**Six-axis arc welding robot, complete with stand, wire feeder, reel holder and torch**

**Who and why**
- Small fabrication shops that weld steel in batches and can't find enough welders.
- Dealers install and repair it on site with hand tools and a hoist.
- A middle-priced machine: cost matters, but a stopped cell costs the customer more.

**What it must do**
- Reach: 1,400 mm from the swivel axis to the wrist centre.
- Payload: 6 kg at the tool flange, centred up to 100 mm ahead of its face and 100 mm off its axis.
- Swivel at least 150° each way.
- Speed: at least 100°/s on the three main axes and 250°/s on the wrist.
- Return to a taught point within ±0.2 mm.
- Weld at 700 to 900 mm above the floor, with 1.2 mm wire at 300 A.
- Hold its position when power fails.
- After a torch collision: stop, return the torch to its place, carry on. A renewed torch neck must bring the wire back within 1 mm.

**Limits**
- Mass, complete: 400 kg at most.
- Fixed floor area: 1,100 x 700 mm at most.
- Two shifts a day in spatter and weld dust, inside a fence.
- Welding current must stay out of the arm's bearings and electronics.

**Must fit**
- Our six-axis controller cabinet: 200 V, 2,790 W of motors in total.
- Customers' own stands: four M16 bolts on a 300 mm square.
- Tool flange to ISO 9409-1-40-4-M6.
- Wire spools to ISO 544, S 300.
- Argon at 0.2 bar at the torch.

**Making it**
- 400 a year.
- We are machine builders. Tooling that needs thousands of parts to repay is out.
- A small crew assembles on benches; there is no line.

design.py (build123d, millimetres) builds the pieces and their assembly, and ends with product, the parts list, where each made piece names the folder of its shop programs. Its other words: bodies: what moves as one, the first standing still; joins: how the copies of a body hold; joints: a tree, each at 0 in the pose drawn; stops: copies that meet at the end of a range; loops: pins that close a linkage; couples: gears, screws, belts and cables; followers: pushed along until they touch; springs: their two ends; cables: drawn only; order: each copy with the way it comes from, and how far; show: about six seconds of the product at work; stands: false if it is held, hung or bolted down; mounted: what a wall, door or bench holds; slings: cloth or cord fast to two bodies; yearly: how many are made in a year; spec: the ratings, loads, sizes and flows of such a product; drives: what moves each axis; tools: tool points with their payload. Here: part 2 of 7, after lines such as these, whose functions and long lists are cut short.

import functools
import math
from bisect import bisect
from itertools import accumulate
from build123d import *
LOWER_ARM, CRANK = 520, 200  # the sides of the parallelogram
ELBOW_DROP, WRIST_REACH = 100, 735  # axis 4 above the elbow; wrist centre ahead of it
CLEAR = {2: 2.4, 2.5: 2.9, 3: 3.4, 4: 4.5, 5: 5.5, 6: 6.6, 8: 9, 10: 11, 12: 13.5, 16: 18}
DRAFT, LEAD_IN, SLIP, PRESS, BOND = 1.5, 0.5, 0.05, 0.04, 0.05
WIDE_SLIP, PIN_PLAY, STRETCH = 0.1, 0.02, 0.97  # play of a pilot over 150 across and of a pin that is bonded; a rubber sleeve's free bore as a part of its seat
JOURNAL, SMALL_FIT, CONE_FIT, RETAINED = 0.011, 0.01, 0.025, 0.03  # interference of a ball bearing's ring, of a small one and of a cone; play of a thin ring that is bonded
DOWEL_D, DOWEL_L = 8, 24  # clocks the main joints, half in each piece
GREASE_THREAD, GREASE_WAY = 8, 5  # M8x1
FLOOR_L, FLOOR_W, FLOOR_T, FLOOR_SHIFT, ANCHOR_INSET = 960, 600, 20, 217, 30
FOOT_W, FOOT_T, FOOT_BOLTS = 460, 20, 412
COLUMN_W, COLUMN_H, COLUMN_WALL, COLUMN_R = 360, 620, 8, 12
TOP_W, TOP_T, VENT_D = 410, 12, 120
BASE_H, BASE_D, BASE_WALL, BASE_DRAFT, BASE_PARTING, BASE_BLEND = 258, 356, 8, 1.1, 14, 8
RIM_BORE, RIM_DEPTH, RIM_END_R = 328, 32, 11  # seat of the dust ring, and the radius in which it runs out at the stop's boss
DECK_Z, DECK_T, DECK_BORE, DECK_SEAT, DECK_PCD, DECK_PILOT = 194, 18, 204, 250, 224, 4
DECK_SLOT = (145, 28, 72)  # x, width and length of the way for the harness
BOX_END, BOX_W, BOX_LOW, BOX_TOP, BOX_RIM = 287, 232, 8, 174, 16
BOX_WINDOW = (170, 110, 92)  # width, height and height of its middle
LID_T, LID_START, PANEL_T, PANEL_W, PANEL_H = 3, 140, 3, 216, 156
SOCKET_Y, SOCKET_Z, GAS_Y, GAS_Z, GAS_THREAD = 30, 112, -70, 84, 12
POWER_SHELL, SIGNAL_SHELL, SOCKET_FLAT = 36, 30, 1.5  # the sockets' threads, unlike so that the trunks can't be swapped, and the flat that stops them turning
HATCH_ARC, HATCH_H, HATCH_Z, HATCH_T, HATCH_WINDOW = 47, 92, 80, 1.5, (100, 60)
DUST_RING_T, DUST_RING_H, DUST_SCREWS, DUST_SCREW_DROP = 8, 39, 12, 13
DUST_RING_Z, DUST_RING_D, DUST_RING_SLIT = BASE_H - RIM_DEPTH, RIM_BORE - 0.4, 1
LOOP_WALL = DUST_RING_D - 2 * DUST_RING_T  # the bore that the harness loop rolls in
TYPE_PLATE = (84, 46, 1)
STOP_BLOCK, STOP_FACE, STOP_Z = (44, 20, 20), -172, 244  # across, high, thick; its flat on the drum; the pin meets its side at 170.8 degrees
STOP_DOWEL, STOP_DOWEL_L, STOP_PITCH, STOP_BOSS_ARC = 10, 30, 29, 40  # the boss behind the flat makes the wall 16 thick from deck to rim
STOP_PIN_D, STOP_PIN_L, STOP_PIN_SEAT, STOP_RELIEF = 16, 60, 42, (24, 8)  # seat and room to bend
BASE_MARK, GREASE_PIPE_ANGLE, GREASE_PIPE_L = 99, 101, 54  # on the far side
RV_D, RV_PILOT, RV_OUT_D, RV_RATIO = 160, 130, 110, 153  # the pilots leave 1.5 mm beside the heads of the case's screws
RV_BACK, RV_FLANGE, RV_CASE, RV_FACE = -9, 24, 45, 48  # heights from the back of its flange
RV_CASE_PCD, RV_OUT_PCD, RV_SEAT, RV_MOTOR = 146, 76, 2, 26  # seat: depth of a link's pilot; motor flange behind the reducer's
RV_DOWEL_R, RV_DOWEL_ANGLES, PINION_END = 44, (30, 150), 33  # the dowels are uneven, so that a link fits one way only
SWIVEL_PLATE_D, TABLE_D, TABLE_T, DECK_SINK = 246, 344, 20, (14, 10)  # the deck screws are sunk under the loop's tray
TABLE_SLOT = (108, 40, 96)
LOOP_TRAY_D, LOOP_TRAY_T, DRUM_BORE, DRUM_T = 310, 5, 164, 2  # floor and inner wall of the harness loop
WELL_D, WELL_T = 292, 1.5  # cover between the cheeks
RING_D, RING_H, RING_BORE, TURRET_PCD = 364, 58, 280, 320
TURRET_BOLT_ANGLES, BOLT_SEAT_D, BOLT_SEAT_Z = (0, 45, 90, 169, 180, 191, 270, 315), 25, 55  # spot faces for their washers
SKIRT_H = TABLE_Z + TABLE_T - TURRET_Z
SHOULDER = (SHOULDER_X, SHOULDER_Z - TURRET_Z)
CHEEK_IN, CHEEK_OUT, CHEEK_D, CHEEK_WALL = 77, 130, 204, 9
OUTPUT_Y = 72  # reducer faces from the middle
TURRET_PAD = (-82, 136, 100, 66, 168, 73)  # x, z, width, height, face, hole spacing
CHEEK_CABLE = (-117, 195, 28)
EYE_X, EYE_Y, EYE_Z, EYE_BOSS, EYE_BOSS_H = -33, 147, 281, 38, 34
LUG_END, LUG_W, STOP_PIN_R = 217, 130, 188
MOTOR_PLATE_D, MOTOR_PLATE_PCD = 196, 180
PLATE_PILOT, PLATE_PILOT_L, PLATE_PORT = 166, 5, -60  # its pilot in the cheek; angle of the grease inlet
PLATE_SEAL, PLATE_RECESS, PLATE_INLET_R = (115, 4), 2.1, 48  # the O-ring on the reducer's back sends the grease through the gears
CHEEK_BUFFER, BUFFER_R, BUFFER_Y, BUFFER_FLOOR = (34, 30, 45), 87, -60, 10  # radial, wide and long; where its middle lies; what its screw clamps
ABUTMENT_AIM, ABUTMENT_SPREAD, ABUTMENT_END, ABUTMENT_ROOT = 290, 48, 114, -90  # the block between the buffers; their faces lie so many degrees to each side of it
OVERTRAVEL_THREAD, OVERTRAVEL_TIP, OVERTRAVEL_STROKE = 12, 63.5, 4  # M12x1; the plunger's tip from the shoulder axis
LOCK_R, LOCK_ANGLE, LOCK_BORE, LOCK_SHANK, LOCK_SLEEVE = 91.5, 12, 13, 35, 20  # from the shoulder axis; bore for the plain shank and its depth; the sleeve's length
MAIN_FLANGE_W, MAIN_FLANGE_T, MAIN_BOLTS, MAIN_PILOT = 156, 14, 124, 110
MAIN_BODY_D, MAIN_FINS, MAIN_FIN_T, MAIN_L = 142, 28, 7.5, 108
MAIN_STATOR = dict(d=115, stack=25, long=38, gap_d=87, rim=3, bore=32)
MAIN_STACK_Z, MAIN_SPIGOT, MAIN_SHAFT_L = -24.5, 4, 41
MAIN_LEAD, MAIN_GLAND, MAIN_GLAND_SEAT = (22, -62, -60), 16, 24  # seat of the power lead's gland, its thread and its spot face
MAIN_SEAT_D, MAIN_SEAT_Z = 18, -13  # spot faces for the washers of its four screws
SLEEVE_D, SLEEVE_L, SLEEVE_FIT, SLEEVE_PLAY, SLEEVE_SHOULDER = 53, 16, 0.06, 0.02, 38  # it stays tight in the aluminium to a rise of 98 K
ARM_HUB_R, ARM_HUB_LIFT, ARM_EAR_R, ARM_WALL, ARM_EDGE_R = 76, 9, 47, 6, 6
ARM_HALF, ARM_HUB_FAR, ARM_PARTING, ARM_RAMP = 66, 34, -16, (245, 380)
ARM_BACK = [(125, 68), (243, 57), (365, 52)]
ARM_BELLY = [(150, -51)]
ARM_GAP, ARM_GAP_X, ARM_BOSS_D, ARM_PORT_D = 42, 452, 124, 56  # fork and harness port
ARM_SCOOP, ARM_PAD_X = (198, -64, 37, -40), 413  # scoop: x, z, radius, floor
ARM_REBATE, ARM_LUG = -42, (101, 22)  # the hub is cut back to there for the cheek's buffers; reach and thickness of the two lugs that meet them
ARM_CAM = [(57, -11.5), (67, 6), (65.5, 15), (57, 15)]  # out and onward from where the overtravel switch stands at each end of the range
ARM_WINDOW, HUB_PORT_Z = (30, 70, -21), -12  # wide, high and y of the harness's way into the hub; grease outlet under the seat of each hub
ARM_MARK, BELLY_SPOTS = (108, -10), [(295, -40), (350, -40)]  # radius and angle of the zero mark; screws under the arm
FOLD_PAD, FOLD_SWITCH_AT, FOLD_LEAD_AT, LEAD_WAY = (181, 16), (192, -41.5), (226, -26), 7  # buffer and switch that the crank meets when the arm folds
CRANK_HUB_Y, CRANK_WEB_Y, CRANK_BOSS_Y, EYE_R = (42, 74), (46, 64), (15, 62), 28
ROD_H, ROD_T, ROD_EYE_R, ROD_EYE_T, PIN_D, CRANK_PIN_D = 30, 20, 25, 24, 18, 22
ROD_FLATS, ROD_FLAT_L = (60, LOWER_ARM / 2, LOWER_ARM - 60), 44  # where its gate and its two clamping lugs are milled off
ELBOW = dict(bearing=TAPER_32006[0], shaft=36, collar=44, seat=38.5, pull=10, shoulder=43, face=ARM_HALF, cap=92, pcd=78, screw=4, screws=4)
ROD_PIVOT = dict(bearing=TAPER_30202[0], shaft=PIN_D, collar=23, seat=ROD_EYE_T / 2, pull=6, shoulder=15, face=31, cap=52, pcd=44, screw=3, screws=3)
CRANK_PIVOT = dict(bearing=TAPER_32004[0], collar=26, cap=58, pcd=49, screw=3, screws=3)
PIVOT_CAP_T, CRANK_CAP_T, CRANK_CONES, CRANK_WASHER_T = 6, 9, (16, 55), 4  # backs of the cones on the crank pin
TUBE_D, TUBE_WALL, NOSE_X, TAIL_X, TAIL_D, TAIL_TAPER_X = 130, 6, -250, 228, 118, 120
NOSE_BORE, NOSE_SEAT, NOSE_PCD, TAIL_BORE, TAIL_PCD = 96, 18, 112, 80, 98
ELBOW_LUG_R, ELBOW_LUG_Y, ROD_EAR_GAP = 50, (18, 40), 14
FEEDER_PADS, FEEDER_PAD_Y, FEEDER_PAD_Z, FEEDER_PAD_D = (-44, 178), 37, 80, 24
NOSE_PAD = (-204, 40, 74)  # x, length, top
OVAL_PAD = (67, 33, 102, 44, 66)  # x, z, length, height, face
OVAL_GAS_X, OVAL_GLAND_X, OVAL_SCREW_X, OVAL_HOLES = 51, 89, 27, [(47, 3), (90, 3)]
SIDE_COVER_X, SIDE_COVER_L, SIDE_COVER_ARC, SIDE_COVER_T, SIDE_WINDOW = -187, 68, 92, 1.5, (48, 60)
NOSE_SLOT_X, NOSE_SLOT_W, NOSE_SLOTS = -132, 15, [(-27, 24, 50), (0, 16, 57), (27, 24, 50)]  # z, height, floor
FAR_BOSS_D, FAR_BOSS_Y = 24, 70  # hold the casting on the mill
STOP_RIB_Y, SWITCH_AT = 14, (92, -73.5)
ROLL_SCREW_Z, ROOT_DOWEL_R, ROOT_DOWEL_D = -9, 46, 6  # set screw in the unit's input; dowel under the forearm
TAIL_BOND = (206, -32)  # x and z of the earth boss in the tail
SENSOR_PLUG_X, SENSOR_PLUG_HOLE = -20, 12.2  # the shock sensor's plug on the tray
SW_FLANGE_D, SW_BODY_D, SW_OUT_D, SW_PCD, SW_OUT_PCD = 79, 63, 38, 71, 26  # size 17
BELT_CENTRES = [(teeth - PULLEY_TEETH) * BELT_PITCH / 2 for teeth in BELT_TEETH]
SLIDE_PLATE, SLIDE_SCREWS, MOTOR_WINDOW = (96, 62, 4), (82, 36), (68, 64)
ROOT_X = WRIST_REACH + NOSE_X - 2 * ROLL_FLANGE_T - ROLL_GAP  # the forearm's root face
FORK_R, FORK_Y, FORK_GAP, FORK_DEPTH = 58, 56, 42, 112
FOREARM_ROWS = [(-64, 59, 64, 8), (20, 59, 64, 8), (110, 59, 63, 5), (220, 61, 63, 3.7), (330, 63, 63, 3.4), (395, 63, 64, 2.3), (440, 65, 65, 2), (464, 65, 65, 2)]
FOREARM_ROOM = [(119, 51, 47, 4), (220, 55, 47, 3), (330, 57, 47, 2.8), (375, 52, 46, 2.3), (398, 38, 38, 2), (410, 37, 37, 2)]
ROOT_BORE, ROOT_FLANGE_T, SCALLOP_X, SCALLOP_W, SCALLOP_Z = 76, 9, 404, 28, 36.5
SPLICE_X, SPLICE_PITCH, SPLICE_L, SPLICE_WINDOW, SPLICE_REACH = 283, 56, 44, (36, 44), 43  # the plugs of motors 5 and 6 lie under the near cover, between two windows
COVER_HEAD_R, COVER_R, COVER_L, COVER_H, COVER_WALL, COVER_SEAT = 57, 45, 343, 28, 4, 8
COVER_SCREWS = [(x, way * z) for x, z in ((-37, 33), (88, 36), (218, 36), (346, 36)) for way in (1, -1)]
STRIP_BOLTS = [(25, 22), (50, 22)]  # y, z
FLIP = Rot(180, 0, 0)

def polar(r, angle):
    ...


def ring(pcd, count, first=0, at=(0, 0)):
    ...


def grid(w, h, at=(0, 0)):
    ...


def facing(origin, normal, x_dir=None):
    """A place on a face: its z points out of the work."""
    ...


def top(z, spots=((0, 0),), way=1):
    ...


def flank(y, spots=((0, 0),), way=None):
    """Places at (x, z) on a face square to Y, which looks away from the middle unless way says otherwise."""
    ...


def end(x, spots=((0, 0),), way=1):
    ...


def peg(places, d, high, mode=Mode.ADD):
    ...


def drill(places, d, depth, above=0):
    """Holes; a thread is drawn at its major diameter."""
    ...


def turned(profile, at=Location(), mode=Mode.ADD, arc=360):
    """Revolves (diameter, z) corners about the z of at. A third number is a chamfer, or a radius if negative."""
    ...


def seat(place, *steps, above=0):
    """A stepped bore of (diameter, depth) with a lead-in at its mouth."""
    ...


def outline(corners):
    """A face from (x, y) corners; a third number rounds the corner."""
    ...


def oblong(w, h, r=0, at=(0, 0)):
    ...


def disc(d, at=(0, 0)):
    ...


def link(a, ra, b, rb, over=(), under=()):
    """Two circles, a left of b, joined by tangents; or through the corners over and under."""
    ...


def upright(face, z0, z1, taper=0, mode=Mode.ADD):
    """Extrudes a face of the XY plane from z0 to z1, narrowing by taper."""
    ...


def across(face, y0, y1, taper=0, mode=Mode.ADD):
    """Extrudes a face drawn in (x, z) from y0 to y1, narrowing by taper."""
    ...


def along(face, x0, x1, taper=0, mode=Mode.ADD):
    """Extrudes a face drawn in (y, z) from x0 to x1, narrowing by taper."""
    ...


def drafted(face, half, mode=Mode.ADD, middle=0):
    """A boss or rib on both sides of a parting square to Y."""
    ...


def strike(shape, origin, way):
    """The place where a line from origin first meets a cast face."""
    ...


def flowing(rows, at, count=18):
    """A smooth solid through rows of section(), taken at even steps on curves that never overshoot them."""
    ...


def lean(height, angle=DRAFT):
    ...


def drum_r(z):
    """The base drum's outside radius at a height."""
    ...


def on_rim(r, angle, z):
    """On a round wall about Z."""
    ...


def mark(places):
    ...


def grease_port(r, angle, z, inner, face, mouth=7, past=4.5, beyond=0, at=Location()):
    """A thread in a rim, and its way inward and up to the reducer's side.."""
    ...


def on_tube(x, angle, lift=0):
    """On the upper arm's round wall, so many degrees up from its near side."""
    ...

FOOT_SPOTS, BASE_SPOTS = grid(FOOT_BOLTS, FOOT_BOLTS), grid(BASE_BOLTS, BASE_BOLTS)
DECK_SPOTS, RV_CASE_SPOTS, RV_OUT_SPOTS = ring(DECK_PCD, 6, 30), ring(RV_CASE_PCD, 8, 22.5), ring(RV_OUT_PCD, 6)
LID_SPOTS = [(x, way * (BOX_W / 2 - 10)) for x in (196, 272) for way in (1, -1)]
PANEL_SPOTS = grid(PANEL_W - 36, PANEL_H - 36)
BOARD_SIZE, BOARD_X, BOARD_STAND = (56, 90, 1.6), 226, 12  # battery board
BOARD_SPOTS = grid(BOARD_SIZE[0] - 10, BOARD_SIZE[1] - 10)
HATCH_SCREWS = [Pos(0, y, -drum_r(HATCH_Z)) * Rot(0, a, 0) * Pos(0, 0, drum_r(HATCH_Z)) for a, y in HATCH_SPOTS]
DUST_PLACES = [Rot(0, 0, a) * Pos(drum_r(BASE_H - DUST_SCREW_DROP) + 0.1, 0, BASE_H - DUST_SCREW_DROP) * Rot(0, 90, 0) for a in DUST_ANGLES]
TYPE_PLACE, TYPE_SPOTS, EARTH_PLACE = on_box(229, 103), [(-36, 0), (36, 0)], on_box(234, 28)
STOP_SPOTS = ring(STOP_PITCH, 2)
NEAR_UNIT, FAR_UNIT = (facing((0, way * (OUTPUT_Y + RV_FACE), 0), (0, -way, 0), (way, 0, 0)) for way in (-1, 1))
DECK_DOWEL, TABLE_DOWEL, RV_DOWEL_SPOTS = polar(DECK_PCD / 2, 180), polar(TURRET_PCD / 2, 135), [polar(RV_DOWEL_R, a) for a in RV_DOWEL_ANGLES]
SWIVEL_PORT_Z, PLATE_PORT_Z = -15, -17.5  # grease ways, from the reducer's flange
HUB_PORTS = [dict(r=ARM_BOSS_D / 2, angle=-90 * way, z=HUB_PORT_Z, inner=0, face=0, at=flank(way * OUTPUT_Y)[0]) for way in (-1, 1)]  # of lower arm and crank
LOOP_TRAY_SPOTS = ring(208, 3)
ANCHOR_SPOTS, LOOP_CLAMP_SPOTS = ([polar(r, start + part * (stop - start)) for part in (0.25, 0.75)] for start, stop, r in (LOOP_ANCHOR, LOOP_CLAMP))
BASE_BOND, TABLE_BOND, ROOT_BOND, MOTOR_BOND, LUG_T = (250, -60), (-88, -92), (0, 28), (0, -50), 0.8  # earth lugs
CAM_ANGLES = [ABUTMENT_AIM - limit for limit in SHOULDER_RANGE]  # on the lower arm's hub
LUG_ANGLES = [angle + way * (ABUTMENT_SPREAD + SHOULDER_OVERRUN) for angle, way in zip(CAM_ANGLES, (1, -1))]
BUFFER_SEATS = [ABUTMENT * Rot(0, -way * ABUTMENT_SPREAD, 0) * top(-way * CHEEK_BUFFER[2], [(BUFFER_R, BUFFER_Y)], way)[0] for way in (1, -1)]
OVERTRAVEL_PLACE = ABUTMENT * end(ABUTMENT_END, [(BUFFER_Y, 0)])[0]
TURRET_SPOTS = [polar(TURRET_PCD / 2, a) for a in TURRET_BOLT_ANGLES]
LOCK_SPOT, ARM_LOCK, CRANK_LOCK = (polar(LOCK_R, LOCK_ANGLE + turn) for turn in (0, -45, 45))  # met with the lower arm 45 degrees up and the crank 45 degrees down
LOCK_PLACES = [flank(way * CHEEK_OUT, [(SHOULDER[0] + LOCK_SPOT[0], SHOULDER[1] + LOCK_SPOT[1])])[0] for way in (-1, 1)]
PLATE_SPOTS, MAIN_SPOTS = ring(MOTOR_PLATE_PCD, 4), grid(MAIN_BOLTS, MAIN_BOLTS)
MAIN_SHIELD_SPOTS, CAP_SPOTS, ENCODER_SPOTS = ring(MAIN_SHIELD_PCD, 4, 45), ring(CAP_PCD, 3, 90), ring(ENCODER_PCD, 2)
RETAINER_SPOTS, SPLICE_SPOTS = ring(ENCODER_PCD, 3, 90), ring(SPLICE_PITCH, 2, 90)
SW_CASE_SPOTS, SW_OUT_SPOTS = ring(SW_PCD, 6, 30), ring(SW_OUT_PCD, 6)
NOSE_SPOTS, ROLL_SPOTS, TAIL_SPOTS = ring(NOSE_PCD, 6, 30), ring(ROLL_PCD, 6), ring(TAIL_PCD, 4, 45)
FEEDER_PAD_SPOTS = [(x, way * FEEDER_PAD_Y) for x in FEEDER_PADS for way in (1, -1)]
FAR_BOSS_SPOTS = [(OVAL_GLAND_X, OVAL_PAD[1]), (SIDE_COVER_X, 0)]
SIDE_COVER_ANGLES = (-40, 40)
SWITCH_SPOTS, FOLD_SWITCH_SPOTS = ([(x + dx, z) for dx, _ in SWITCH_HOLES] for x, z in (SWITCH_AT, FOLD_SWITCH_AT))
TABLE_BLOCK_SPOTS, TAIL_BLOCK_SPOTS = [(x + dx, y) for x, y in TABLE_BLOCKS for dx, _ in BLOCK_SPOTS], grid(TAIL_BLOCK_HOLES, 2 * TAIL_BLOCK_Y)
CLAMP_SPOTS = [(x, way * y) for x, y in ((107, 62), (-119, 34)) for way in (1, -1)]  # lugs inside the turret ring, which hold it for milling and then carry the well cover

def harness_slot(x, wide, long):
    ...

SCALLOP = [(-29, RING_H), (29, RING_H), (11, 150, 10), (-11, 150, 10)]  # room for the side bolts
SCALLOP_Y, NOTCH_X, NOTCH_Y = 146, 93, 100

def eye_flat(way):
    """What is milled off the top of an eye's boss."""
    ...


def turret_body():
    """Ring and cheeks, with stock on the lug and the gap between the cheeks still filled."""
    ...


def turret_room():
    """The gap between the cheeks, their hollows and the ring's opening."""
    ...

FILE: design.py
def bolt_room(way):
    """The scallop and the notch over the side bolts of one cheek."""
    with BuildPart() as room:
        across(outline([(x, z - 1, *r) for x, z, *r in SCALLOP]), way * SCALLOP_Y, way * RING_D)
        across(outline([(NOTCH_X, RING_H - 1, 8), (200, RING_H - 1), (200, 200), (NOTCH_X, 200)]), way * NOTCH_Y, way * RING_D)
    return room.part


def make_turret():
    pad_x, pad_z, _, _, pad_y, pad_holes = TURRET_PAD
    with BuildPart() as turret:
        add(turret_body())
        add(turret_room(), mode=Mode.SUBTRACT)
        upright(disc(2 * RING_D), 0, -10, mode=Mode.SUBTRACT)
        seat(FLIP, (TABLE_D, SKIRT_H))
        along(oblong(2 * LUG_W, 3 * RING_H), LUG_END, LUG_END + 10, mode=Mode.SUBTRACT)
        for way in (1, -1):
            add(bolt_room(way), mode=Mode.SUBTRACT)
            seat(flank(way * CHEEK_OUT, [SHOULDER])[0], (PLATE_PILOT, PLATE_PILOT_L + 1), (RV_D + 1, CHEEK_OUT - OUTPUT_Y - RV_FACE + RV_FLANGE), (RV_PILOT, CHEEK_OUT - CHEEK_IN + 1))
            drill(flank(way * CHEEK_OUT, [(SHOULDER[0] + x, SHOULDER[1] + z) for x, z in RV_CASE_SPOTS]), 8, CHEEK_OUT - CHEEK_IN + 1)
            drill(flank(way * CHEEK_OUT, [(SHOULDER[0] + x, SHOULDER[1] + z) for x, z in PLATE_SPOTS]), 6, 18)
            drill(flank(way * pad_y, [(pad_x - pad_holes / 2, pad_z), (pad_x + pad_holes / 2, pad_z)]), 10, 50)
            drill(flank(way * 150, [CHEEK_CABLE[:2]]), CHEEK_CABLE[2], 45)
            upright(eye_flat(way), EYE_Z, EYE_Z + 5, mode=Mode.SUBTRACT)
            drill(top(EYE_Z, [(EYE_X, way * EYE_Y)]), 12, 30)
        drill(top(RING_H, TURRET_SPOTS), CLEAR[12], RING_H)
        peg(top(BOLT_SEAT_Z, TURRET_SPOTS), BOLT_SEAT_D, 2 * RING_H, Mode.SUBTRACT)
        drill(top(RING_H, CLAMP_SPOTS), 8, RING_H)
        drill(top(SKIRT_H, [TABLE_DOWEL], -1), DOWEL_D, DOWEL_L / 2 + 2)
        drill(top(0, [(STOP_PIN_R, 0)], -1), STOP_PIN_D, STOP_PIN_SEAT)
        drill(top(0, [(STOP_PIN_R, 0)], -1), *STOP_RELIEF)
        drill(BUFFER_SEATS, 6, 14)
        drill([OVERTRAVEL_PLACE], OVERTRAVEL_THREAD, ABUTMENT_END - OVERTRAVEL_TIP)
        drill(LOCK_PLACES, LOCK_BORE, LOCK_SHANK)
        drill(LOCK_PLACES, 12, CHEEK_OUT - CHEEK_IN + 1)
        x, z = polar(CHEEK_D / 2 + lean(CHEEK_OUT - CHEEK_IN - 5), 90 + ARM_MARK[1])  # met with the lower arm upright
        mark([on_rim(RING_D / 2, BASE_MARK, 6), facing((SHOULDER[0] + x, -CHEEK_IN - 5, SHOULDER[1] + z), (x, 0, z))])
        drill(end(LUG_END, STRIP_BOLTS), 8, 19)
    return turret.part


def arm_side(inset=0):
    """The lower arm's outline, seen along the shoulder axis."""
    side = link((0, ARM_HUB_LIFT), ARM_HUB_R - inset, (LOWER_ARM, 0), ARM_EAR_R - inset, [(x, z - inset) for x, z in ARM_BACK], [(x, z + inset) for x, z in ARM_BELLY])
    return side.fillet_2d(600, side.vertices().filter_by_position(Axis.X, 100, 400))


def arm_plan(inset=0):
    """Its outline from above: narrow at the hub, where the crank passes."""
    near, far = inset - ARM_HALF, ARM_HALF - inset
    return outline([(-100, near), (600, near), (600, far), (ARM_RAMP[1], far, 150), (ARM_RAMP[0], ARM_HUB_FAR - inset, 150), (-100, ARM_HUB_FAR - inset)])


def hub_sector(more):
    """The side of the hub that passes the cheek's buffers, from lug to lug and so many degrees more."""
    reach = 2 * ARM_HUB_R
    return outline([(0, 0), polar(reach, LUG_ANGLES[1] - more), (-reach, reach), (-reach, -reach), polar(reach, LUG_ANGLES[0] + more)])


@functools.cache
def lower_arm_body():
    with BuildPart() as body:
        drafted(arm_side(-1.3), 90, middle=ARM_PARTING)
        upright(arm_plan(), -100, 100, mode=Mode.INTERSECT)
        flats = [face for face in body.faces() if abs(face.normal_at().Y) > 0.5]
        fillet([edge for edge in ShapeList(flats).edges() if sum(edge in face.edges() for face in flats) == 1], ARM_EDGE_R)
        across(hub_sector(7), ARM_REBATE, -ARM_HALF - 1, mode=Mode.SUBTRACT)
        across(disc(ARM_BOSS_D + 1 + 2 * lean(ARM_HALF + ARM_REBATE)), ARM_REBATE + 1, -OUTPUT_Y - RV_SEAT, DRAFT)
        (reach, thick), slope = ARM_LUG, lean(ARM_PARTING - BUFFER_Y)
        for lug, cam, way in zip(LUG_ANGLES, CAM_ANGLES, (1, -1)):
            across(Rot(0, 0, lug) * oblong(reach / 2, thick + 2 * slope, 3, (0.75 * reach, way * thick / 2)), ARM_PARTING, -OUTPUT_Y - RV_SEAT + 0.5, DRAFT)
            across(Rot(0, 0, cam) * outline([(out, way * on) for out, on in ARM_CAM]), ARM_REBATE + 1, -ARM_HALF - 2, DRAFT)
        across(disc(2 * ARM_SCOOP[2], ARM_SCOOP[:2]), -ARM_HALF - 1, ARM_SCOOP[3], 5, Mode.SUBTRACT)
    return body.part


@functools.cache
def lower_arm_room():
    """The hollow that carries the harness, with the fork's gap and the port in the hub."""
    with BuildPart() as room:
        across(arm_side(ARM_WALL), -ARM_HALF, ARM_HALF)
        upright(arm_plan(ARM_WALL), -100, 100, mode=Mode.INTERSECT)
        along(oblong(300, 300), ARM_GAP_X - ARM_WALL - 2, 600, mode=Mode.SUBTRACT)
        across(disc(ARM_BOSS_D - 16), -ARM_HALF, -50, mode=Mode.SUBTRACT)
        across(hub_sector(20).cut(disc(ARM_BOSS_D - 16)).face(), -ARM_HALF, ARM_REBATE + ARM_WALL, mode=Mode.SUBTRACT)
        across(disc(2 * (ARM_SCOOP[2] + ARM_WALL), ARM_SCOOP[:2]), -ARM_HALF, ARM_SCOOP[3] + ARM_WALL, mode=Mode.SUBTRACT)
        upright(disc(24, (ARM_PAD_X, 0)), -60, -30, mode=Mode.SUBTRACT)
        upright(oblong(40, 32, 8, (FOLD_PAD[0] + 6, FOLD_PAD[1] + 6)), -60, -35, mode=Mode.SUBTRACT)
        along(oblong(60, 60, 12), ARM_GAP_X - 20, ARM_GAP_X + 20)
        upright(outline([(ARM_GAP_X, -ARM_GAP, 10), (585, -ARM_GAP), (585, ARM_GAP), (ARM_GAP_X, ARM_GAP, 10)]), -70, 70)
        across(disc(ARM_PORT_D), 0, ARM_HUB_FAR + 1)
        along(oblong(*ARM_WINDOW[:2], 12, (ARM_WINDOW[2], 0)), -ARM_HUB_R - 15, -50)
    return room.part


@functools.cache
def on_belly(x, y):
    return strike(lower_arm_body(), (x, y, -100), (0, 0, 1))


def buffer_places():
    return [on_belly(ARM_PAD_X, 0), on_belly(*FOLD_PAD)]


def pivot_seats(pivot, at, gap):
    """Bearing seats in line through both ears of a fork, and the threads for their caps."""
    for way in (1, -1):
        seat(flank(way * pivot["face"], [at])[0], (pivot["bearing"][1] - PRESS, pivot["face"] - gap + 1))
        drill(flank(way * pivot["face"], ring(pivot["pcd"], pivot["screws"], 0, at)), pivot["screw"], 3.25 * pivot["screw"])


def make_lower_arm():
    with BuildPart() as arm:
        add(lower_arm_body())
        add(lower_arm_room(), mode=Mode.SUBTRACT)
        seat(flank(-OUTPUT_Y - RV_SEAT)[0], (RV_OUT_D, RV_SEAT))
        drill(flank(-OUTPUT_Y, RV_OUT_SPOTS), 10, 23)
        grease_port(**HUB_PORTS[0])
        drill(flank(-OUTPUT_Y - RV_SEAT + 0.5, [ARM_LOCK]), LOCK_BORE, 16)  # in the lug
        pivot_seats(ELBOW, (LOWER_ARM, 0), ARM_GAP)
        drill([NEAR_UNIT * place for place in top(RV_FACE, RV_DOWEL_SPOTS, -1)], DOWEL_D, DOWEL_L / 2 + 2)
        drill(buffer_places(), 6, 12, 1)
        drill([on_belly(*spot) for spot in BELLY_SPOTS], 5, 10, 1)
        drill(flank(ARM_HUB_FAR, FOLD_SWITCH_SPOTS), 3, 10)
        drill(flank(ARM_HUB_FAR, [FOLD_LEAD_AT]), LEAD_WAY, ARM_WALL + 1)
        mark([*flank(-ARM_HALF, [polar(*ARM_MARK)]), on_belly(LOWER_ARM, ARM_GAP + 5)])
    return arm.part


@functools.cache
def crank_body():
    parting = sum(CRANK_WEB_Y) / 2
    with BuildPart() as body:
        drafted(link((0, 0), 50, (CRANK, 0), EYE_R - 4), CRANK_WEB_Y[1] - parting, middle=parting)
        for y in CRANK_HUB_Y:
            across(disc(ARM_BOSS_D), parting, y, DRAFT)
        for y in (CRANK_WEB_Y[0] + 2, CRANK_HUB_Y[1] - 0.5):  # lug for the locking screw, beside the loaded web
            across(link((0, 0), 30, CRANK_LOCK, 14), parting, y, DRAFT)
        for y in CRANK_BOSS_Y:
            across(disc(2 * EYE_R + 2, (CRANK, 0)), parting, y, DRAFT)
        across(oblong(2 * EYE_R + 20, 80, 0, (CRANK, 0)), CRANK_BOSS_Y[1], 80, mode=Mode.SUBTRACT)
    return body.part


def make_crank():
    _, cup, width, _ = CRANK_PIVOT["bearing"]
    with BuildPart() as crank:
        add(crank_body())
        seat(flank(CRANK_HUB_Y[1])[0], (RV_OUT_D, RV_SEAT))
        grease_port(**HUB_PORTS[1])
        drill(flank(CRANK_HUB_Y[1] - 0.5, [CRANK_LOCK]), LOCK_BORE, 16)
        drill(flank(OUTPUT_Y, RV_OUT_SPOTS), 10, 40)
        seat(flank(CRANK_BOSS_Y[1], [(CRANK, 0)])[0], (cup - PRESS, CRANK_BOSS_Y[1] - CRANK_CONES[1] + width), (cup - 5, 47))
        seat(flank(CRANK_BOSS_Y[0], [(CRANK, 0)], -1)[0], (cup - PRESS, CRANK_CONES[0] + width - CRANK_BOSS_Y[0]))
        drill(flank(CRANK_BOSS_Y[1], ring(CRANK_PIVOT["pcd"], CRANK_PIVOT["screws"], 0, (CRANK, 0))), CRANK_PIVOT["screw"], 11)
        drill([FAR_UNIT * place for place in top(RV_FACE, RV_DOWEL_SPOTS, -1)], DOWEL_D, DOWEL_L / 2 + 2)
    return crank.part


@functools.cache
def rod_body():
    with BuildPart() as body:
        drafted(oblong(LOWER_ARM, ROD_H, 0, (LOWER_ARM / 2, 0)), ROD_T / 2)
        fillet(body.edges().filter_by(Axis.X).filter_by(lambda edge: abs(edge.center().Y) > 1), 3)
        for x in (0, LOWER_ARM):
            drafted(disc(2 * ROD_EYE_R, (x, 0)), ROD_EYE_T / 2)
    return body.part


def make_rod():
    with BuildPart() as rod:
        add(rod_body())
        for x in ROD_FLATS:
            upright(oblong(ROD_FLAT_L, 2 * ROD_T, 0, (x, 0)), ROD_H / 2 - 0.5, ROD_H, mode=Mode.SUBTRACT)
        for x, d in ((0, CRANK_PIN_D), (LOWER_ARM, PIN_D)):
            seat(flank(ROD_EYE_T / 2, [(x, 0)])[0], (d, ROD_EYE_T))
    return rod.part


AXIS_X = Rot(0, 90, 0)
ELBOW_AT, ROD_AT = (0, -ELBOW_DROP), (CRANK, -ELBOW_DROP)


def feeder_pad(x, height):
    """A round-ended bar across the tube, with draft toward both ends."""
    r = FEEDER_PAD_D / 2
    with BuildPart() as pad:
        upright(link((0, 0), r + 1, (FEEDER_PAD_Y, 0), r).rotate(Axis.Z, 90).translate((x, 0, 0)), 30, height)
        mirror(about=Plane.XZ)
    return pad.part


@functools.cache
def upper_arm_body():
    """The tube with its lugs and pads; the gaps between the lugs are still filled."""
    oval_x, oval_z, oval_l, oval_h, oval_y = OVAL_PAD
    with BuildPart() as body:
        turned([(0, NOSE_X), (TUBE_D, NOSE_X), (TUBE_D, TAIL_TAPER_X, -400), (TAIL_D, TAIL_X, -4), (0, TAIL_X)], AXIS_X)
        drafted(outline([(-58, -20), (-ELBOW_LUG_R - 1, -ELBOW_DROP - ELBOW_LUG_R - 1, ELBOW_LUG_R), (ELBOW_LUG_R + 1, -ELBOW_DROP - ELBOW_LUG_R - 1, ELBOW_LUG_R), (58, -20)]), ELBOW_LUG_Y[1])
        drafted(outline([(152, -30), (226, -30), (229, -ELBOW_DROP - EYE_R - 1, EYE_R), (171, -ELBOW_DROP - EYE_R - 1, EYE_R), (171, -85)]), ROD_PIVOT["face"])
        drafted(outline([(40, -50), (150, -50), (150, -72, 4), (133, -80), (131, -99, 3), (108, -95, 3), (106, -80), (40, -80)]), STOP_RIB_Y)
        for x in FEEDER_PADS:
            add(feeder_pad(x, FEEDER_PAD_Z))
        drafted(oblong(42, 40, 4, (203, 57)), 20)
        drafted(oblong(NOSE_PAD[1], 30, 3, (NOSE_PAD[0], NOSE_PAD[2] - 15)), 20)
        across(oblong(oval_l + 2, oval_h + 2, oval_h / 2 + 1, (oval_x, oval_z)), -10, -oval_y, DRAFT)
        for spot in FAR_BOSS_SPOTS:
            across(disc(FAR_BOSS_D, spot), 10, FAR_BOSS_Y, DRAFT)
    return body.part


@functools.cache
def upper_arm_room():
    inside, tail = TUBE_D - 2 * TUBE_WALL, TAIL_D - 2 * TUBE_WALL
    with BuildPart() as room:
        turned([(0, NOSE_X - 1), (NOSE_BORE - 5, NOSE_X - 1), (NOSE_BORE - 5, NOSE_X + NOSE_SEAT), (inside, NOSE_X + NOSE_SEAT + 8, -6), (inside, TAIL_TAPER_X), (tail, TAIL_X - 16, -6),
                (TAIL_BORE, TAIL_X - 13), (TAIL_BORE, TAIL_X + 1), (0, TAIL_X + 1)], AXIS_X)
        across(oblong(NOSE_SLOT_W + 12, 120, 0, (NOSE_SLOT_X, 0)), -46, -70, mode=Mode.SUBTRACT)
        across(oblong(70, 40, 8, (68, 2)), -50, -70, mode=Mode.SUBTRACT)
        upright(oblong(15, 14, 3, (TAIL_BOND[0] - 7.5, 0)), TAIL_BOND[1] + 7, -60, mode=Mode.SUBTRACT)
        across(oblong(130, 100, 0, (0, -117)), -ELBOW_LUG_Y[0], ELBOW_LUG_Y[0])
        across(oblong(76, 40, 0, (0, -60)), -ELBOW_LUG_Y[0], ELBOW_LUG_Y[0])
        across(oblong(86, 74, 0, (CRANK - 2, -104)), -ROD_EAR_GAP, ROD_EAR_GAP)
    return room.part


def make_upper_arm():
    _, oval_z, _, _, oval_y = OVAL_PAD
    with BuildPart() as arm:
        add(upper_arm_body())
        add(upper_arm_room(), mode=Mode.SUBTRACT)
        seat(end(NOSE_X, way=-1)[0], (NOSE_BORE, NOSE_SEAT + 4))
        drill(end(NOSE_X, NOSE_SPOTS, -1), 5, 15)
        drill(end(TAIL_X, TAIL_SPOTS), 4, 10)
        drill(flank(ELBOW_LUG_Y[1], [ELBOW_AT]), ELBOW["collar"] + 2, ELBOW_LUG_Y[1] - ELBOW["seat"])
        seat(flank(ELBOW["seat"], [ELBOW_AT])[0], (ELBOW["shaft"], 2 * ELBOW_LUG_Y[1]))
        pivot_seats(ROD_PIVOT, ROD_AT, ROD_EAR_GAP)
        drill(top(FEEDER_PAD_Z, FEEDER_PAD_SPOTS), 8, 19)
        across(oblong(*SIDE_WINDOW, 10, (SIDE_COVER_X, 0)), -TUBE_D, -45, mode=Mode.SUBTRACT)
        for z, high, floor in NOSE_SLOTS:
            across(oblong(NOSE_SLOT_W, high, 3.5, (NOSE_SLOT_X, z)), -TUBE_D, -floor, mode=Mode.SUBTRACT)
        drill([on_tube(SIDE_COVER_X, angle) for angle in SIDE_COVER_ANGLES], 4, 8, 1)
        drill(flank(-oval_y, [(OVAL_GAS_X, oval_z), (OVAL_GLAND_X, oval_z)]), GAS_THREAD, 28)
        drill(flank(-oval_y, [(OVAL_SCREW_X, oval_z)]), 5, 11)
        drill(flank(-oval_y, OVAL_HOLES), 6, 13)
        drill(flank(-STOP_RIB_Y, SWITCH_SPOTS), 3, 10)
        drill(flank(FAR_BOSS_Y, FAR_BOSS_SPOTS), 8, 28)
        drill(end(TAIL_BOND[0], [(0, TAIL_BOND[1])]), 4, 10)
        drill(top(TUBE_D / 2, [(SENSOR_PLUG_X, 0)]), LEAD_WAY, TUBE_WALL + 2)
        mark([strike(upper_arm_body(), (2 * ELBOW_LUG_R, ELBOW_LUG_Y[1] - 4, -ELBOW_DROP), (-1, 0, 0))])  # met with the two arms square
    return arm.part


FOREARM_AXES = Plane((0, 0, 0), x_dir=(1, 0, 0), z_dir=(0, 1, 0))


def cover_flat():
    """What is milled flat under a belt cover."""
    return outline([(-80, -80), (COVER_L - 40, -80), (COVER_L - 40, -COVER_R - 3), (COVER_L + COVER_R + 3, -COVER_R - 3, COVER_R + 2), (COVER_L + COVER_R + 3, COVER_R + 3, COVER_R + 2),
                    (COVER_L - 40, COVER_R + 3), (COVER_L - 40, 80), (-80, 80)])


def scallops():
    """The pockets for the root screws on one side, each with the height of its floor."""
    face = ROOT_X - ROOT_FLANGE_T
    middle = outline([(SCALLOP_X, -SCALLOP_W / 2, SCALLOP_W / 2 - 1), (face, -SCALLOP_W / 2, 5.5), (face, SCALLOP_W / 2, 5.5), (SCALLOP_X, SCALLOP_W / 2, SCALLOP_W / 2 - 1)])
    edges = [outline([(SCALLOP_X - 34, way * 76), (SCALLOP_X + 4, way * SCALLOP_Z, 30), (face, way * SCALLOP_Z, 5.5), (face, way * 76)]) for way in (1, -1)]
    return [(middle, 49), *((edge, 21) for edge in edges)]


def splice_windows():
    """The harness comes out by the rear one, and the motors' leads by the front one.."""
    return [oblong(*SPLICE_WINDOW, 8, (SPLICE_X + way * SPLICE_REACH, 0)) for way in (-1, 1)]


@functools.cache
def forearm_body():
    """The tube as cast, with the fork's gap still filled and stock on both sides."""
    tube = flowing([(x, -deep, deep, wide, n) for x, deep, wide, n in FOREARM_ROWS], FOREARM_AXES, 24)
    with BuildPart() as body:
        drafted(link((0, 0), FORK_R + 0.5, (ROOT_X, 0), 150), 70)
        add(tube, mode=Mode.INTERSECT)
    return body.part


@functools.cache
def forearm_room():
    hollow = flowing([(x, -deep, deep, wide, n) for x, deep, wide, n in FOREARM_ROOM], FOREARM_AXES, 22)
    with BuildPart() as room:
        add(hollow)
        along(disc(ROOT_BORE - 5), 395, ROOT_X + 5)
        upright(outline([(-75, -FORK_GAP), (FORK_DEPTH, -FORK_GAP, 16), (FORK_DEPTH, FORK_GAP, 16), (-75, FORK_GAP)]), -78, 78)
    return room.part


def make_forearm():
    with BuildPart() as arm:
        add(forearm_body())
        add(forearm_room(), mode=Mode.SUBTRACT)
        along(oblong(200, 200), ROOT_X, ROOT_X + 10, mode=Mode.SUBTRACT)
        seat(end(ROOT_X)[0], (ROOT_BORE, 6))
        for way, motor_x in zip((-1, 1), BELT_CENTRES):
            across(cover_flat(), way * FORK_Y, way * 80, mode=Mode.SUBTRACT)
            for pocket, floor in scallops():
                across(pocket, way * floor, way * 80, mode=Mode.SUBTRACT)
            across(oblong(*MOTOR_WINDOW, 8, (motor_x, 0)), way * FORK_Y, way * 34, mode=Mode.SUBTRACT)
            drill(flank(way * FORK_Y, COVER_SCREWS), 4, 10.5)
            drill(flank(way * FORK_Y, grid(*SLIDE_SCREWS, (motor_x, 0))), 4, 10.5)
        for window in splice_windows():
            across(window, -FORK_Y, -34, mode=Mode.SUBTRACT)
        drill(flank(-FORK_Y, [(SPLICE_X + x, z) for x, z in SPLICE_SPOTS]), 3, 9)
        drill(end(ROOT_X, ROLL_SPOTS), CLEAR[6], ROOT_FLANGE_T + 1)
        seat(flank(-FORK_Y)[0], (SW_BODY_D, FORK_Y - FORK_GAP + 1))
        drill(flank(-FORK_Y, SW_CASE_SPOTS), 4, FORK_Y - FORK_GAP + 1)
        seat(flank(FORK_Y)[0], (65 + RETAINED, 7), (SW_BODY_D, FORK_Y - FORK_GAP + 1))
        drill(end(ROOT_X, [(0, ROOT_DOWEL_R)]), ROOT_DOWEL_D, 10)
        mark([strike(forearm_body(), (-2 * FORK_R, FORK_GAP + 4, 0), (1, 0, 0))])  # met with the wrist straight
    return arm.part


def crown(inset):
    """The belt cover's outside, or its room: a dome over the wrist and a long vault, with 3 mm of stock under the rim at z = 0."""
    def half(r, flat):
        return [(r - inset + lean(3), -3), (r - inset - lean(8), 8 - inset / 4, 10 - inset), (flat - inset / 2, COVER_H - inset, 20 - inset)]

    vault = half(COVER_R, 25)
    with BuildPart() as body:
        for r, flat, x, arc in ((COVER_HEAD_R, 27, 0, 360), (COVER_R, 25, COVER_L, 180)):
            rim = [(2 * p[0], p[1], *(-v for v in p[2:])) for p in half(r, flat)]
            turned([(0, -3), *rim, (0, COVER_H - inset)], Pos(x, 0, 0) * Rot(0, 0, -90), arc=arc)
        along(outline([*vault, *((-p[0], *p[1:]) for p in vault[::-1])]), 0, COVER_L)
    return body.part


@functools.cache
def belt_cover_room():
    with BuildPart() as room:
        add(crown(COVER_WALL))
        for spot in COVER_SCREWS:
            upright(disc(15, spot), -3, COVER_H, -DRAFT, Mode.SUBTRACT)
    return room.part


def make_belt_cover():
    with BuildPart() as cover:
        add(crown(0))
        add(belt_cover_room(), mode=Mode.SUBTRACT)
        split(bisect_by=Plane.XY, keep=Keep.TOP)
        drill(top(COVER_H, COVER_SCREWS), 10, COVER_H - COVER_SEAT)
        drill(top(COVER_SEAT, COVER_SCREWS), CLEAR[4], COVER_SEAT)
    return cover.part


# ================================================================ stand and base fittings
def make_floor_plate():
    with BuildPart() as plate:
        upright(oblong(FLOOR_L, FLOOR_W, 12, (FLOOR_SHIFT, 0)), 0, FLOOR_T)
        drill(top(FLOOR_T, grid(FLOOR_L - 2 * ANCHOR_INSET, FLOOR_W - 2 * ANCHOR_INSET, (FLOOR_SHIFT, 0))), CLEAR[16], FLOOR_T)
        drill(top(FLOOR_T, FOOT_SPOTS), 16, FLOOR_T)
    return plate.part

def make_pedestal_foot():
    with BuildPart() as plate:
        upright(oblong(FOOT_W, FOOT_W, 5), 0, FOOT_T)
        drill(top(FOOT_T), 2 * VENT_D, FOOT_T)
        drill(top(FOOT_T, FOOT_SPOTS), CLEAR[16], FOOT_T)
    return plate.part


def make_pedestal_column():
    with BuildPart() as tube:
        upright(oblong(COLUMN_W, COLUMN_W, COLUMN_R), 0, COLUMN_H)
        upright(oblong(COLUMN_W - 2 * COLUMN_WALL, COLUMN_W - 2 * COLUMN_WALL, COLUMN_R - COLUMN_WALL), 0, COLUMN_H, mode=Mode.SUBTRACT)
    return tube.part


def make_pedestal_top():
    with BuildPart() as plate:
        upright(oblong(TOP_W, TOP_W, 5), 0, TOP_T)
        drill(top(TOP_T), VENT_D, TOP_T)
        drill(top(TOP_T, BASE_SPOTS), CLEAR[16], TOP_T)
    return plate.part


def make_box_lid():
    with BuildPart() as lid:
        upright(oblong(BOX_END - 3 - LID_START, BOX_W - 6, 3, ((BOX_END - 3 + LID_START) / 2, 0)), 0, LID_T)
        drill(top(LID_T), 2 * drum_r(BOX_TOP) + 3, LID_T)
        drill(top(LID_T, LID_SPOTS), CLEAR[4], LID_T)
        drill(top(LID_T, [(BOARD_X + x, y) for x, y in BOARD_SPOTS]), CLEAR[3], LID_T)
    return lid.part


SOCKET_SPOTS, GAS_SPOT = [(way * SOCKET_Y, SOCKET_Z - BOX_WINDOW[2]) for way in (-1, 1)], (GAS_Y, GAS_Z - BOX_WINDOW[2])


def flatted(d):
    return disc(d).intersect(oblong(2 * d, d, 0, (0, -SOCKET_FLAT))).face()


def make_connector_plate():
    with BuildPart() as plate:
        upright(oblong(PANEL_W, PANEL_H, 5), 0, PANEL_T)
        drill(top(PANEL_T, PANEL_SPOTS), CLEAR[4], PANEL_T)
        for (x, y), thread in zip(SOCKET_SPOTS, (POWER_SHELL, SIGNAL_SHELL)):
            upright(Pos(x, y) * flatted(thread + 0.4), 0, PANEL_T, mode=Mode.SUBTRACT)
        drill(top(PANEL_T, [GAS_SPOT]), GAS_THREAD + 0.5, PANEL_T)
    return plate.part


def shell(r, thick, arc, length):
    """A rolled sheet about Y, with the middle of its inner face on the origin."""
    turned([(2 * r, -length / 2), (2 * (r + thick), -length / 2), (2 * (r + thick), length / 2), (2 * r, length / 2)], Pos(0, 0, -r) * Rot(-90, 0, 0) * Rot(0, 0, -90 - arc / 2), arc=arc)


def make_hatch():
    with BuildPart() as hatch:
        shell(drum_r(HATCH_Z), HATCH_T, HATCH_ARC, HATCH_H)
        drill(HATCH_SCREWS, CLEAR[4], 1, 3)
    return hatch.part


DUST_RING_START, DUST_NOTCH = DUST_RING_SLIT / 2 - 180, (STOP_BOSS_ARC + 1, RIM_DEPTH + 0.5)  # arc and height of the notch for the stop's boss


def make_dust_ring():
    """Closes the gap between base and turret from inside, and is the outer wall of the harness loop up to 1 mm under the table. Its ends reach over the stop's boss.."""
    arc, high = DUST_NOTCH
    with BuildPart() as hoop:
        turned([(LOOP_WALL, 0), (DUST_RING_D, 0), (DUST_RING_D, DUST_RING_H), (LOOP_WALL, DUST_RING_H)], Rot(0, 0, DUST_RING_START), arc=360 - DUST_RING_SLIT)
        turned([(LOOP_WALL - 2, 0), (BASE_D, 0), (BASE_D, high), (LOOP_WALL - 2, high)], Rot(0, 0, 180 - arc / 2), Mode.SUBTRACT, arc)
        drill([Pos(0, 0, -DUST_RING_Z) * place for place in DUST_PLACES], 6, 20)
    return hoop.part


def make_type_plate():
    with BuildPart() as plate:
        upright(oblong(*TYPE_PLATE[:2], 2), 0, TYPE_PLATE[2])
        drill(top(TYPE_PLATE[2], TYPE_SPOTS), CLEAR[3], TYPE_PLATE[2])
    return plate.part


def make_swivel_stop():
    wide, high, thick = STOP_BLOCK
    with BuildPart() as block:
        upright(oblong(wide, high), 0, thick)
        drill(top(thick, STOP_SPOTS), CLEAR[8], thick)
        drill(top(thick), STOP_DOWEL, thick)
    return block.part


def loop_tray_side():
    """With the notch through which the harness comes up."""
    return disc(LOOP_TRAY_D).cut(oblong(60, 108, 10, (DECK_SLOT[0] + 10, 14))).face()


def make_loop_tray():
    """A smooth floor for the harness loop, over the heads of the deck screws.."""
    with BuildPart() as tray:
        upright(loop_tray_side(), 0, LOOP_TRAY_T)
        drill(top(LOOP_TRAY_T), RV_D + 2, LOOP_TRAY_T)
        drill(top(LOOP_TRAY_T, LOOP_TRAY_SPOTS), 8, LOOP_TRAY_T / 2)
        drill(top(LOOP_TRAY_T, LOOP_TRAY_SPOTS + ANCHOR_SPOTS), CLEAR[4], LOOP_TRAY_T)
    return tray.part


DRUM_H, DRUM_SLIT = RV_FACE - RV_SEAT - LOOP_TRAY_T - 1, 0.5


def make_loop_drum():
    """Hangs from the table round the reducer's case and screws, so that the loop's inner run winds on a wall that turns with it.."""
    with BuildPart() as drum:
        turned([(DRUM_BORE, 0), (DRUM_BORE + 2 * DRUM_T, 0), (DRUM_BORE + 2 * DRUM_T, DRUM_H), (DRUM_BORE, DRUM_H)], arc=360 - DRUM_SLIT)
    return drum.part


def make_well_cover():
    """Keeps spatter out of the turret's ring."""
    with BuildPart() as cover:
        upright(disc(WELL_D).intersect(oblong(2 * WELL_D, 2 * CHEEK_IN - 2)).face(), 0, WELL_T)
        drill(top(WELL_T, CLAMP_SPOTS), CLEAR[8], WELL_T)
    return cover.part


# ================================================================ main drives
def make_swivel_plate():
    """Carries reducer 1 above and its motor below."""
    with BuildPart() as plate:
        turned([(35, RV_BACK - 1, LEAD_IN), (RV_PILOT, RV_BACK - 1), (RV_PILOT, 0, LEAD_IN), (SWIVEL_PLATE_D, 0, 1), (SWIVEL_PLATE_D, -RV_MOTOR, 1), (DECK_BORE - WIDE_SLIP, -RV_MOTOR),
                (DECK_BORE - WIDE_SLIP, -RV_MOTOR - DECK_PILOT, LEAD_IN), (MOTOR_PLATE_D + 2, -RV_MOTOR - DECK_PILOT), (MOTOR_PLATE_D + 2, -RV_MOTOR), (MAIN_PILOT, -RV_MOTOR, LEAD_IN), (MAIN_PILOT, 4 - RV_MOTOR), (35, 4 - RV_MOTOR, LEAD_IN)])
        drill(top(0, RV_CASE_SPOTS), 8, RV_MOTOR)
        drill(top(0, MAIN_SPOTS), 8, RV_MOTOR)
        drill(top(0, DECK_SPOTS), CLEAR[8], RV_MOTOR)
        drill(top(0, DECK_SPOTS), *DECK_SINK)
        drill(top(0, [DECK_DOWEL]), DOWEL_D, RV_MOTOR)
        drill(top(0, LOOP_TRAY_SPOTS), 4, 13)
        grease_port(SWIVEL_PLATE_D / 2, GREASE_PIPE_ANGLE, SWIVEL_PORT_Z, RV_PILOT / 2 - 6, RV_BACK - 1)
    return plate.part


def make_swivel_table():
    with BuildPart() as table:
        turned([(40, RV_SEAT, LEAD_IN), (RV_OUT_D, RV_SEAT), (RV_OUT_D, 0, LEAD_IN), (TABLE_D - WIDE_SLIP, 0, 1), (TABLE_D - WIDE_SLIP, TABLE_T, 1), (40, TABLE_T, LEAD_IN)])
        drill(top(TABLE_T, RV_OUT_SPOTS), 10, TABLE_T)
        drill(top(TABLE_T, TURRET_SPOTS), 12, TABLE_T)
        drill(top(TABLE_T, RV_CASE_SPOTS), 15, TABLE_T)  # the reducer's screws go in through these
        upright(harness_slot(*TABLE_SLOT), 0, TABLE_T, mode=Mode.SUBTRACT)
        drill(top(TABLE_T, LOOP_CLAMP_SPOTS), CLEAR[4], TABLE_T)
        drill(top(TABLE_T, TABLE_BLOCK_SPOTS), 3, 12)
        drill(top(TABLE_T, [TABLE_BOND]), 4, 12)
        drill(top(TABLE_T, RV_DOWEL_SPOTS), DOWEL_D, TABLE_T)
        drill(top(TABLE_T, [TABLE_DOWEL]), DOWEL_D, DOWEL_L / 2)
    return table.part


PLATE_FACE = OUTPUT_Y + RV_FACE - CHEEK_OUT
PLATE_FLOOR = PLATE_FACE - PLATE_RECESS


def make_motor_plate():
    """z = 0 is the reducer's flange, as for the swivel plate. Grease enters inside the O-ring, passes the gears, and leaves by the link's hub."""
    face, recess = PLATE_FACE, PLATE_SEAL[0] + 2 * PLATE_SEAL[1]
    with BuildPart() as plate:
        turned([(35, PLATE_FLOOR, LEAD_IN), (recess, PLATE_FLOOR), (recess, face), (RV_D + 1, face), (RV_D + 1, face + PLATE_PILOT_L), (PLATE_PILOT - WIDE_SLIP, face + PLATE_PILOT_L, LEAD_IN), (PLATE_PILOT - WIDE_SLIP, face), (MOTOR_PLATE_D, face, LEAD_IN),
                (MOTOR_PLATE_D, -RV_MOTOR, 1), (MAIN_PILOT, -RV_MOTOR, LEAD_IN), (MAIN_PILOT, 4 - RV_MOTOR), (35, 4 - RV_MOTOR, LEAD_IN)])
        drill(top(face, MAIN_SPOTS), 8, RV_MOTOR)
        drill(top(face, PLATE_SPOTS), CLEAR[6], RV_MOTOR)
        drill(top(-RV_MOTOR, PLATE_SPOTS, -1), 11, 6.5)
        for angle in (LOCK_ANGLE, 180 - LOCK_ANGLE):  # notches round the locking screw, one for each cheek
            upright(Rot(0, 0, angle) * oblong(40, 20, 10, (LOCK_R + 10, 0)), face, -RV_MOTOR - 1, mode=Mode.SUBTRACT)
        grease_port(MOTOR_PLATE_D / 2, PLATE_PORT, PLATE_PORT_Z, PLATE_INLET_R, PLATE_FLOOR, 4, 1, 4)
    return plate.part


def keyed_bore(d, key, z0, z1):
    upright(disc(d), z0, z1, mode=Mode.SUBTRACT)
    upright(oblong(d / 2 + 0.45 * key, key, 0, (d / 4 + 0.225 * key, 0)), z0, z1, mode=Mode.SUBTRACT)


def make_cycloid_case():
    pilot = RV_PILOT - SLIP
    with BuildPart() as case:
        turned([(RV_OUT_D + 1, RV_BACK), (pilot, RV_BACK, 1), (pilot, 0), (RV_D, 0, LEAD_IN), (RV_D, RV_FLANGE, LEAD_IN), (pilot, RV_FLANGE), (pilot, RV_CASE, 1), (RV_OUT_D + 0.1, RV_CASE),
                (RV_OUT_D + 0.1, 26), (RV_OUT_D + 10.1, 26), (RV_OUT_D + 10.1, 0), (RV_OUT_D + 1, 0)])
        drill(top(RV_FLANGE, RV_CASE_SPOTS), CLEAR[8], RV_FLANGE)
    return case.part


def make_cycloid_carrier():
    """Carrier with its crankshafts and lobed discs, drawn as one. The thread in its middle is the grease outlet: plugged on axis 1, and open to the way in the link's hub on the others."""
    with BuildPart() as carrier:
        turned([(29, RV_BACK), (RV_OUT_D, RV_BACK), (RV_OUT_D, 0.05), (RV_OUT_D + 10, 0.05), (RV_OUT_D + 10, 25.95), (RV_OUT_D - SLIP, 25.95), (RV_OUT_D - SLIP, RV_FACE, LEAD_IN), (0, RV_FACE), (0, 40), (19, 40), (19, 20), (29, 20)])
        drill(top(RV_FACE, RV_OUT_SPOTS), CLEAR[10], RV_FACE - RV_BACK)
        drill(top(RV_BACK, RV_OUT_SPOTS, -1), 17.5, 10.5)
        drill(top(RV_FACE, RV_DOWEL_SPOTS), DOWEL_D, DOWEL_L / 2)
        drill(top(RV_FACE), GREASE_THREAD, 10)
    return carrier.part


def make_cycloid_pinion():
    """A draw bolt pulls it onto the motor shaft's shoulder."""
    with BuildPart() as pinion:
        turned([(CLEAR[5], RV_BACK), (28, RV_BACK), (28, 19.5), (18, 19.5), (18, PINION_END, LEAD_IN), (CLEAR[5], PINION_END)])
        keyed_bore(16, 5, RV_BACK, MAIN_SHAFT_L - RV_MOTOR + 1)
    return pinion.part


@functools.cache
def motor_housing_body():
    """As cast; z = 0 is the face of the flange, and the parting its back."""
    with BuildPart() as body:
        flange = oblong(MAIN_FLANGE_W, MAIN_FLANGE_W).intersect(disc(MOTOR_PLATE_D)).face()
        upright(flange, -MAIN_FLANGE_T, 0, DRAFT)
        upright(disc(MAIN_BODY_D), -MAIN_FLANGE_T, -MAIN_L, BASE_DRAFT)
        for k in range(MAIN_FINS):
            reach = MAIN_FLANGE_W / 2 - 1
            fin = outline([(60, -MAIN_FIN_T / 2), (reach, -MAIN_FIN_T / 2), (reach, MAIN_FIN_T / 2), (60, MAIN_FIN_T / 2)])
            upright(Rot(0, 0, 360 * k / MAIN_FINS) * fin, -MAIN_FLANGE_T, 14 - MAIN_L, BASE_DRAFT)
    return body.part


def make_motor_housing():
    bore = MAIN_STATOR["d"] + BOND
    with BuildPart() as housing:
        add(motor_housing_body())
        turned([(0, 0), (MAIN_PILOT - SLIP, 0), (MAIN_PILOT - SLIP, 3, LEAD_IN), (0, 3)])
        seat(Pos(0, 0, -MAIN_L) * FLIP, (bore, MAIN_L + MAIN_STACK_Z), (bore - 2 * MAIN_STATOR["rim"], MAIN_L - SLEEVE_L), (SLEEVE_D, MAIN_L), (SLEEVE_SHOULDER, MAIN_L + 3))
        drill(top(0, MAIN_SPOTS), CLEAR[8], MAIN_FLANGE_T)
        peg(top(MAIN_SEAT_Z, MAIN_SPOTS, -1), MAIN_SEAT_D, 2, Mode.SUBTRACT)
        drill(top(-MAIN_L, MAIN_SHIELD_SPOTS, -1), 5, 15)
        drill([LEAD_HOLE], MAIN_GLAND, 18)
        peg([LEAD_HOLE], MAIN_GLAND_SEAT, 20, Mode.SUBTRACT)
    return housing.part


LEAD_HOLE = Pos(MAIN_LEAD) * Rot(90, 0, 0)


def make_bearing_sleeve():
    """z = 0 meets the housing's shoulder.."""
    with BuildPart() as sleeve:
        turned([(47 + SLEEVE_PLAY, 0), (SLEEVE_D + SLEEVE_FIT, 0, LEAD_IN), (SLEEVE_D + SLEEVE_FIT, -SLEEVE_L), (47 + SLEEVE_PLAY, -SLEEVE_L, LEAD_IN)])
    return sleeve.part
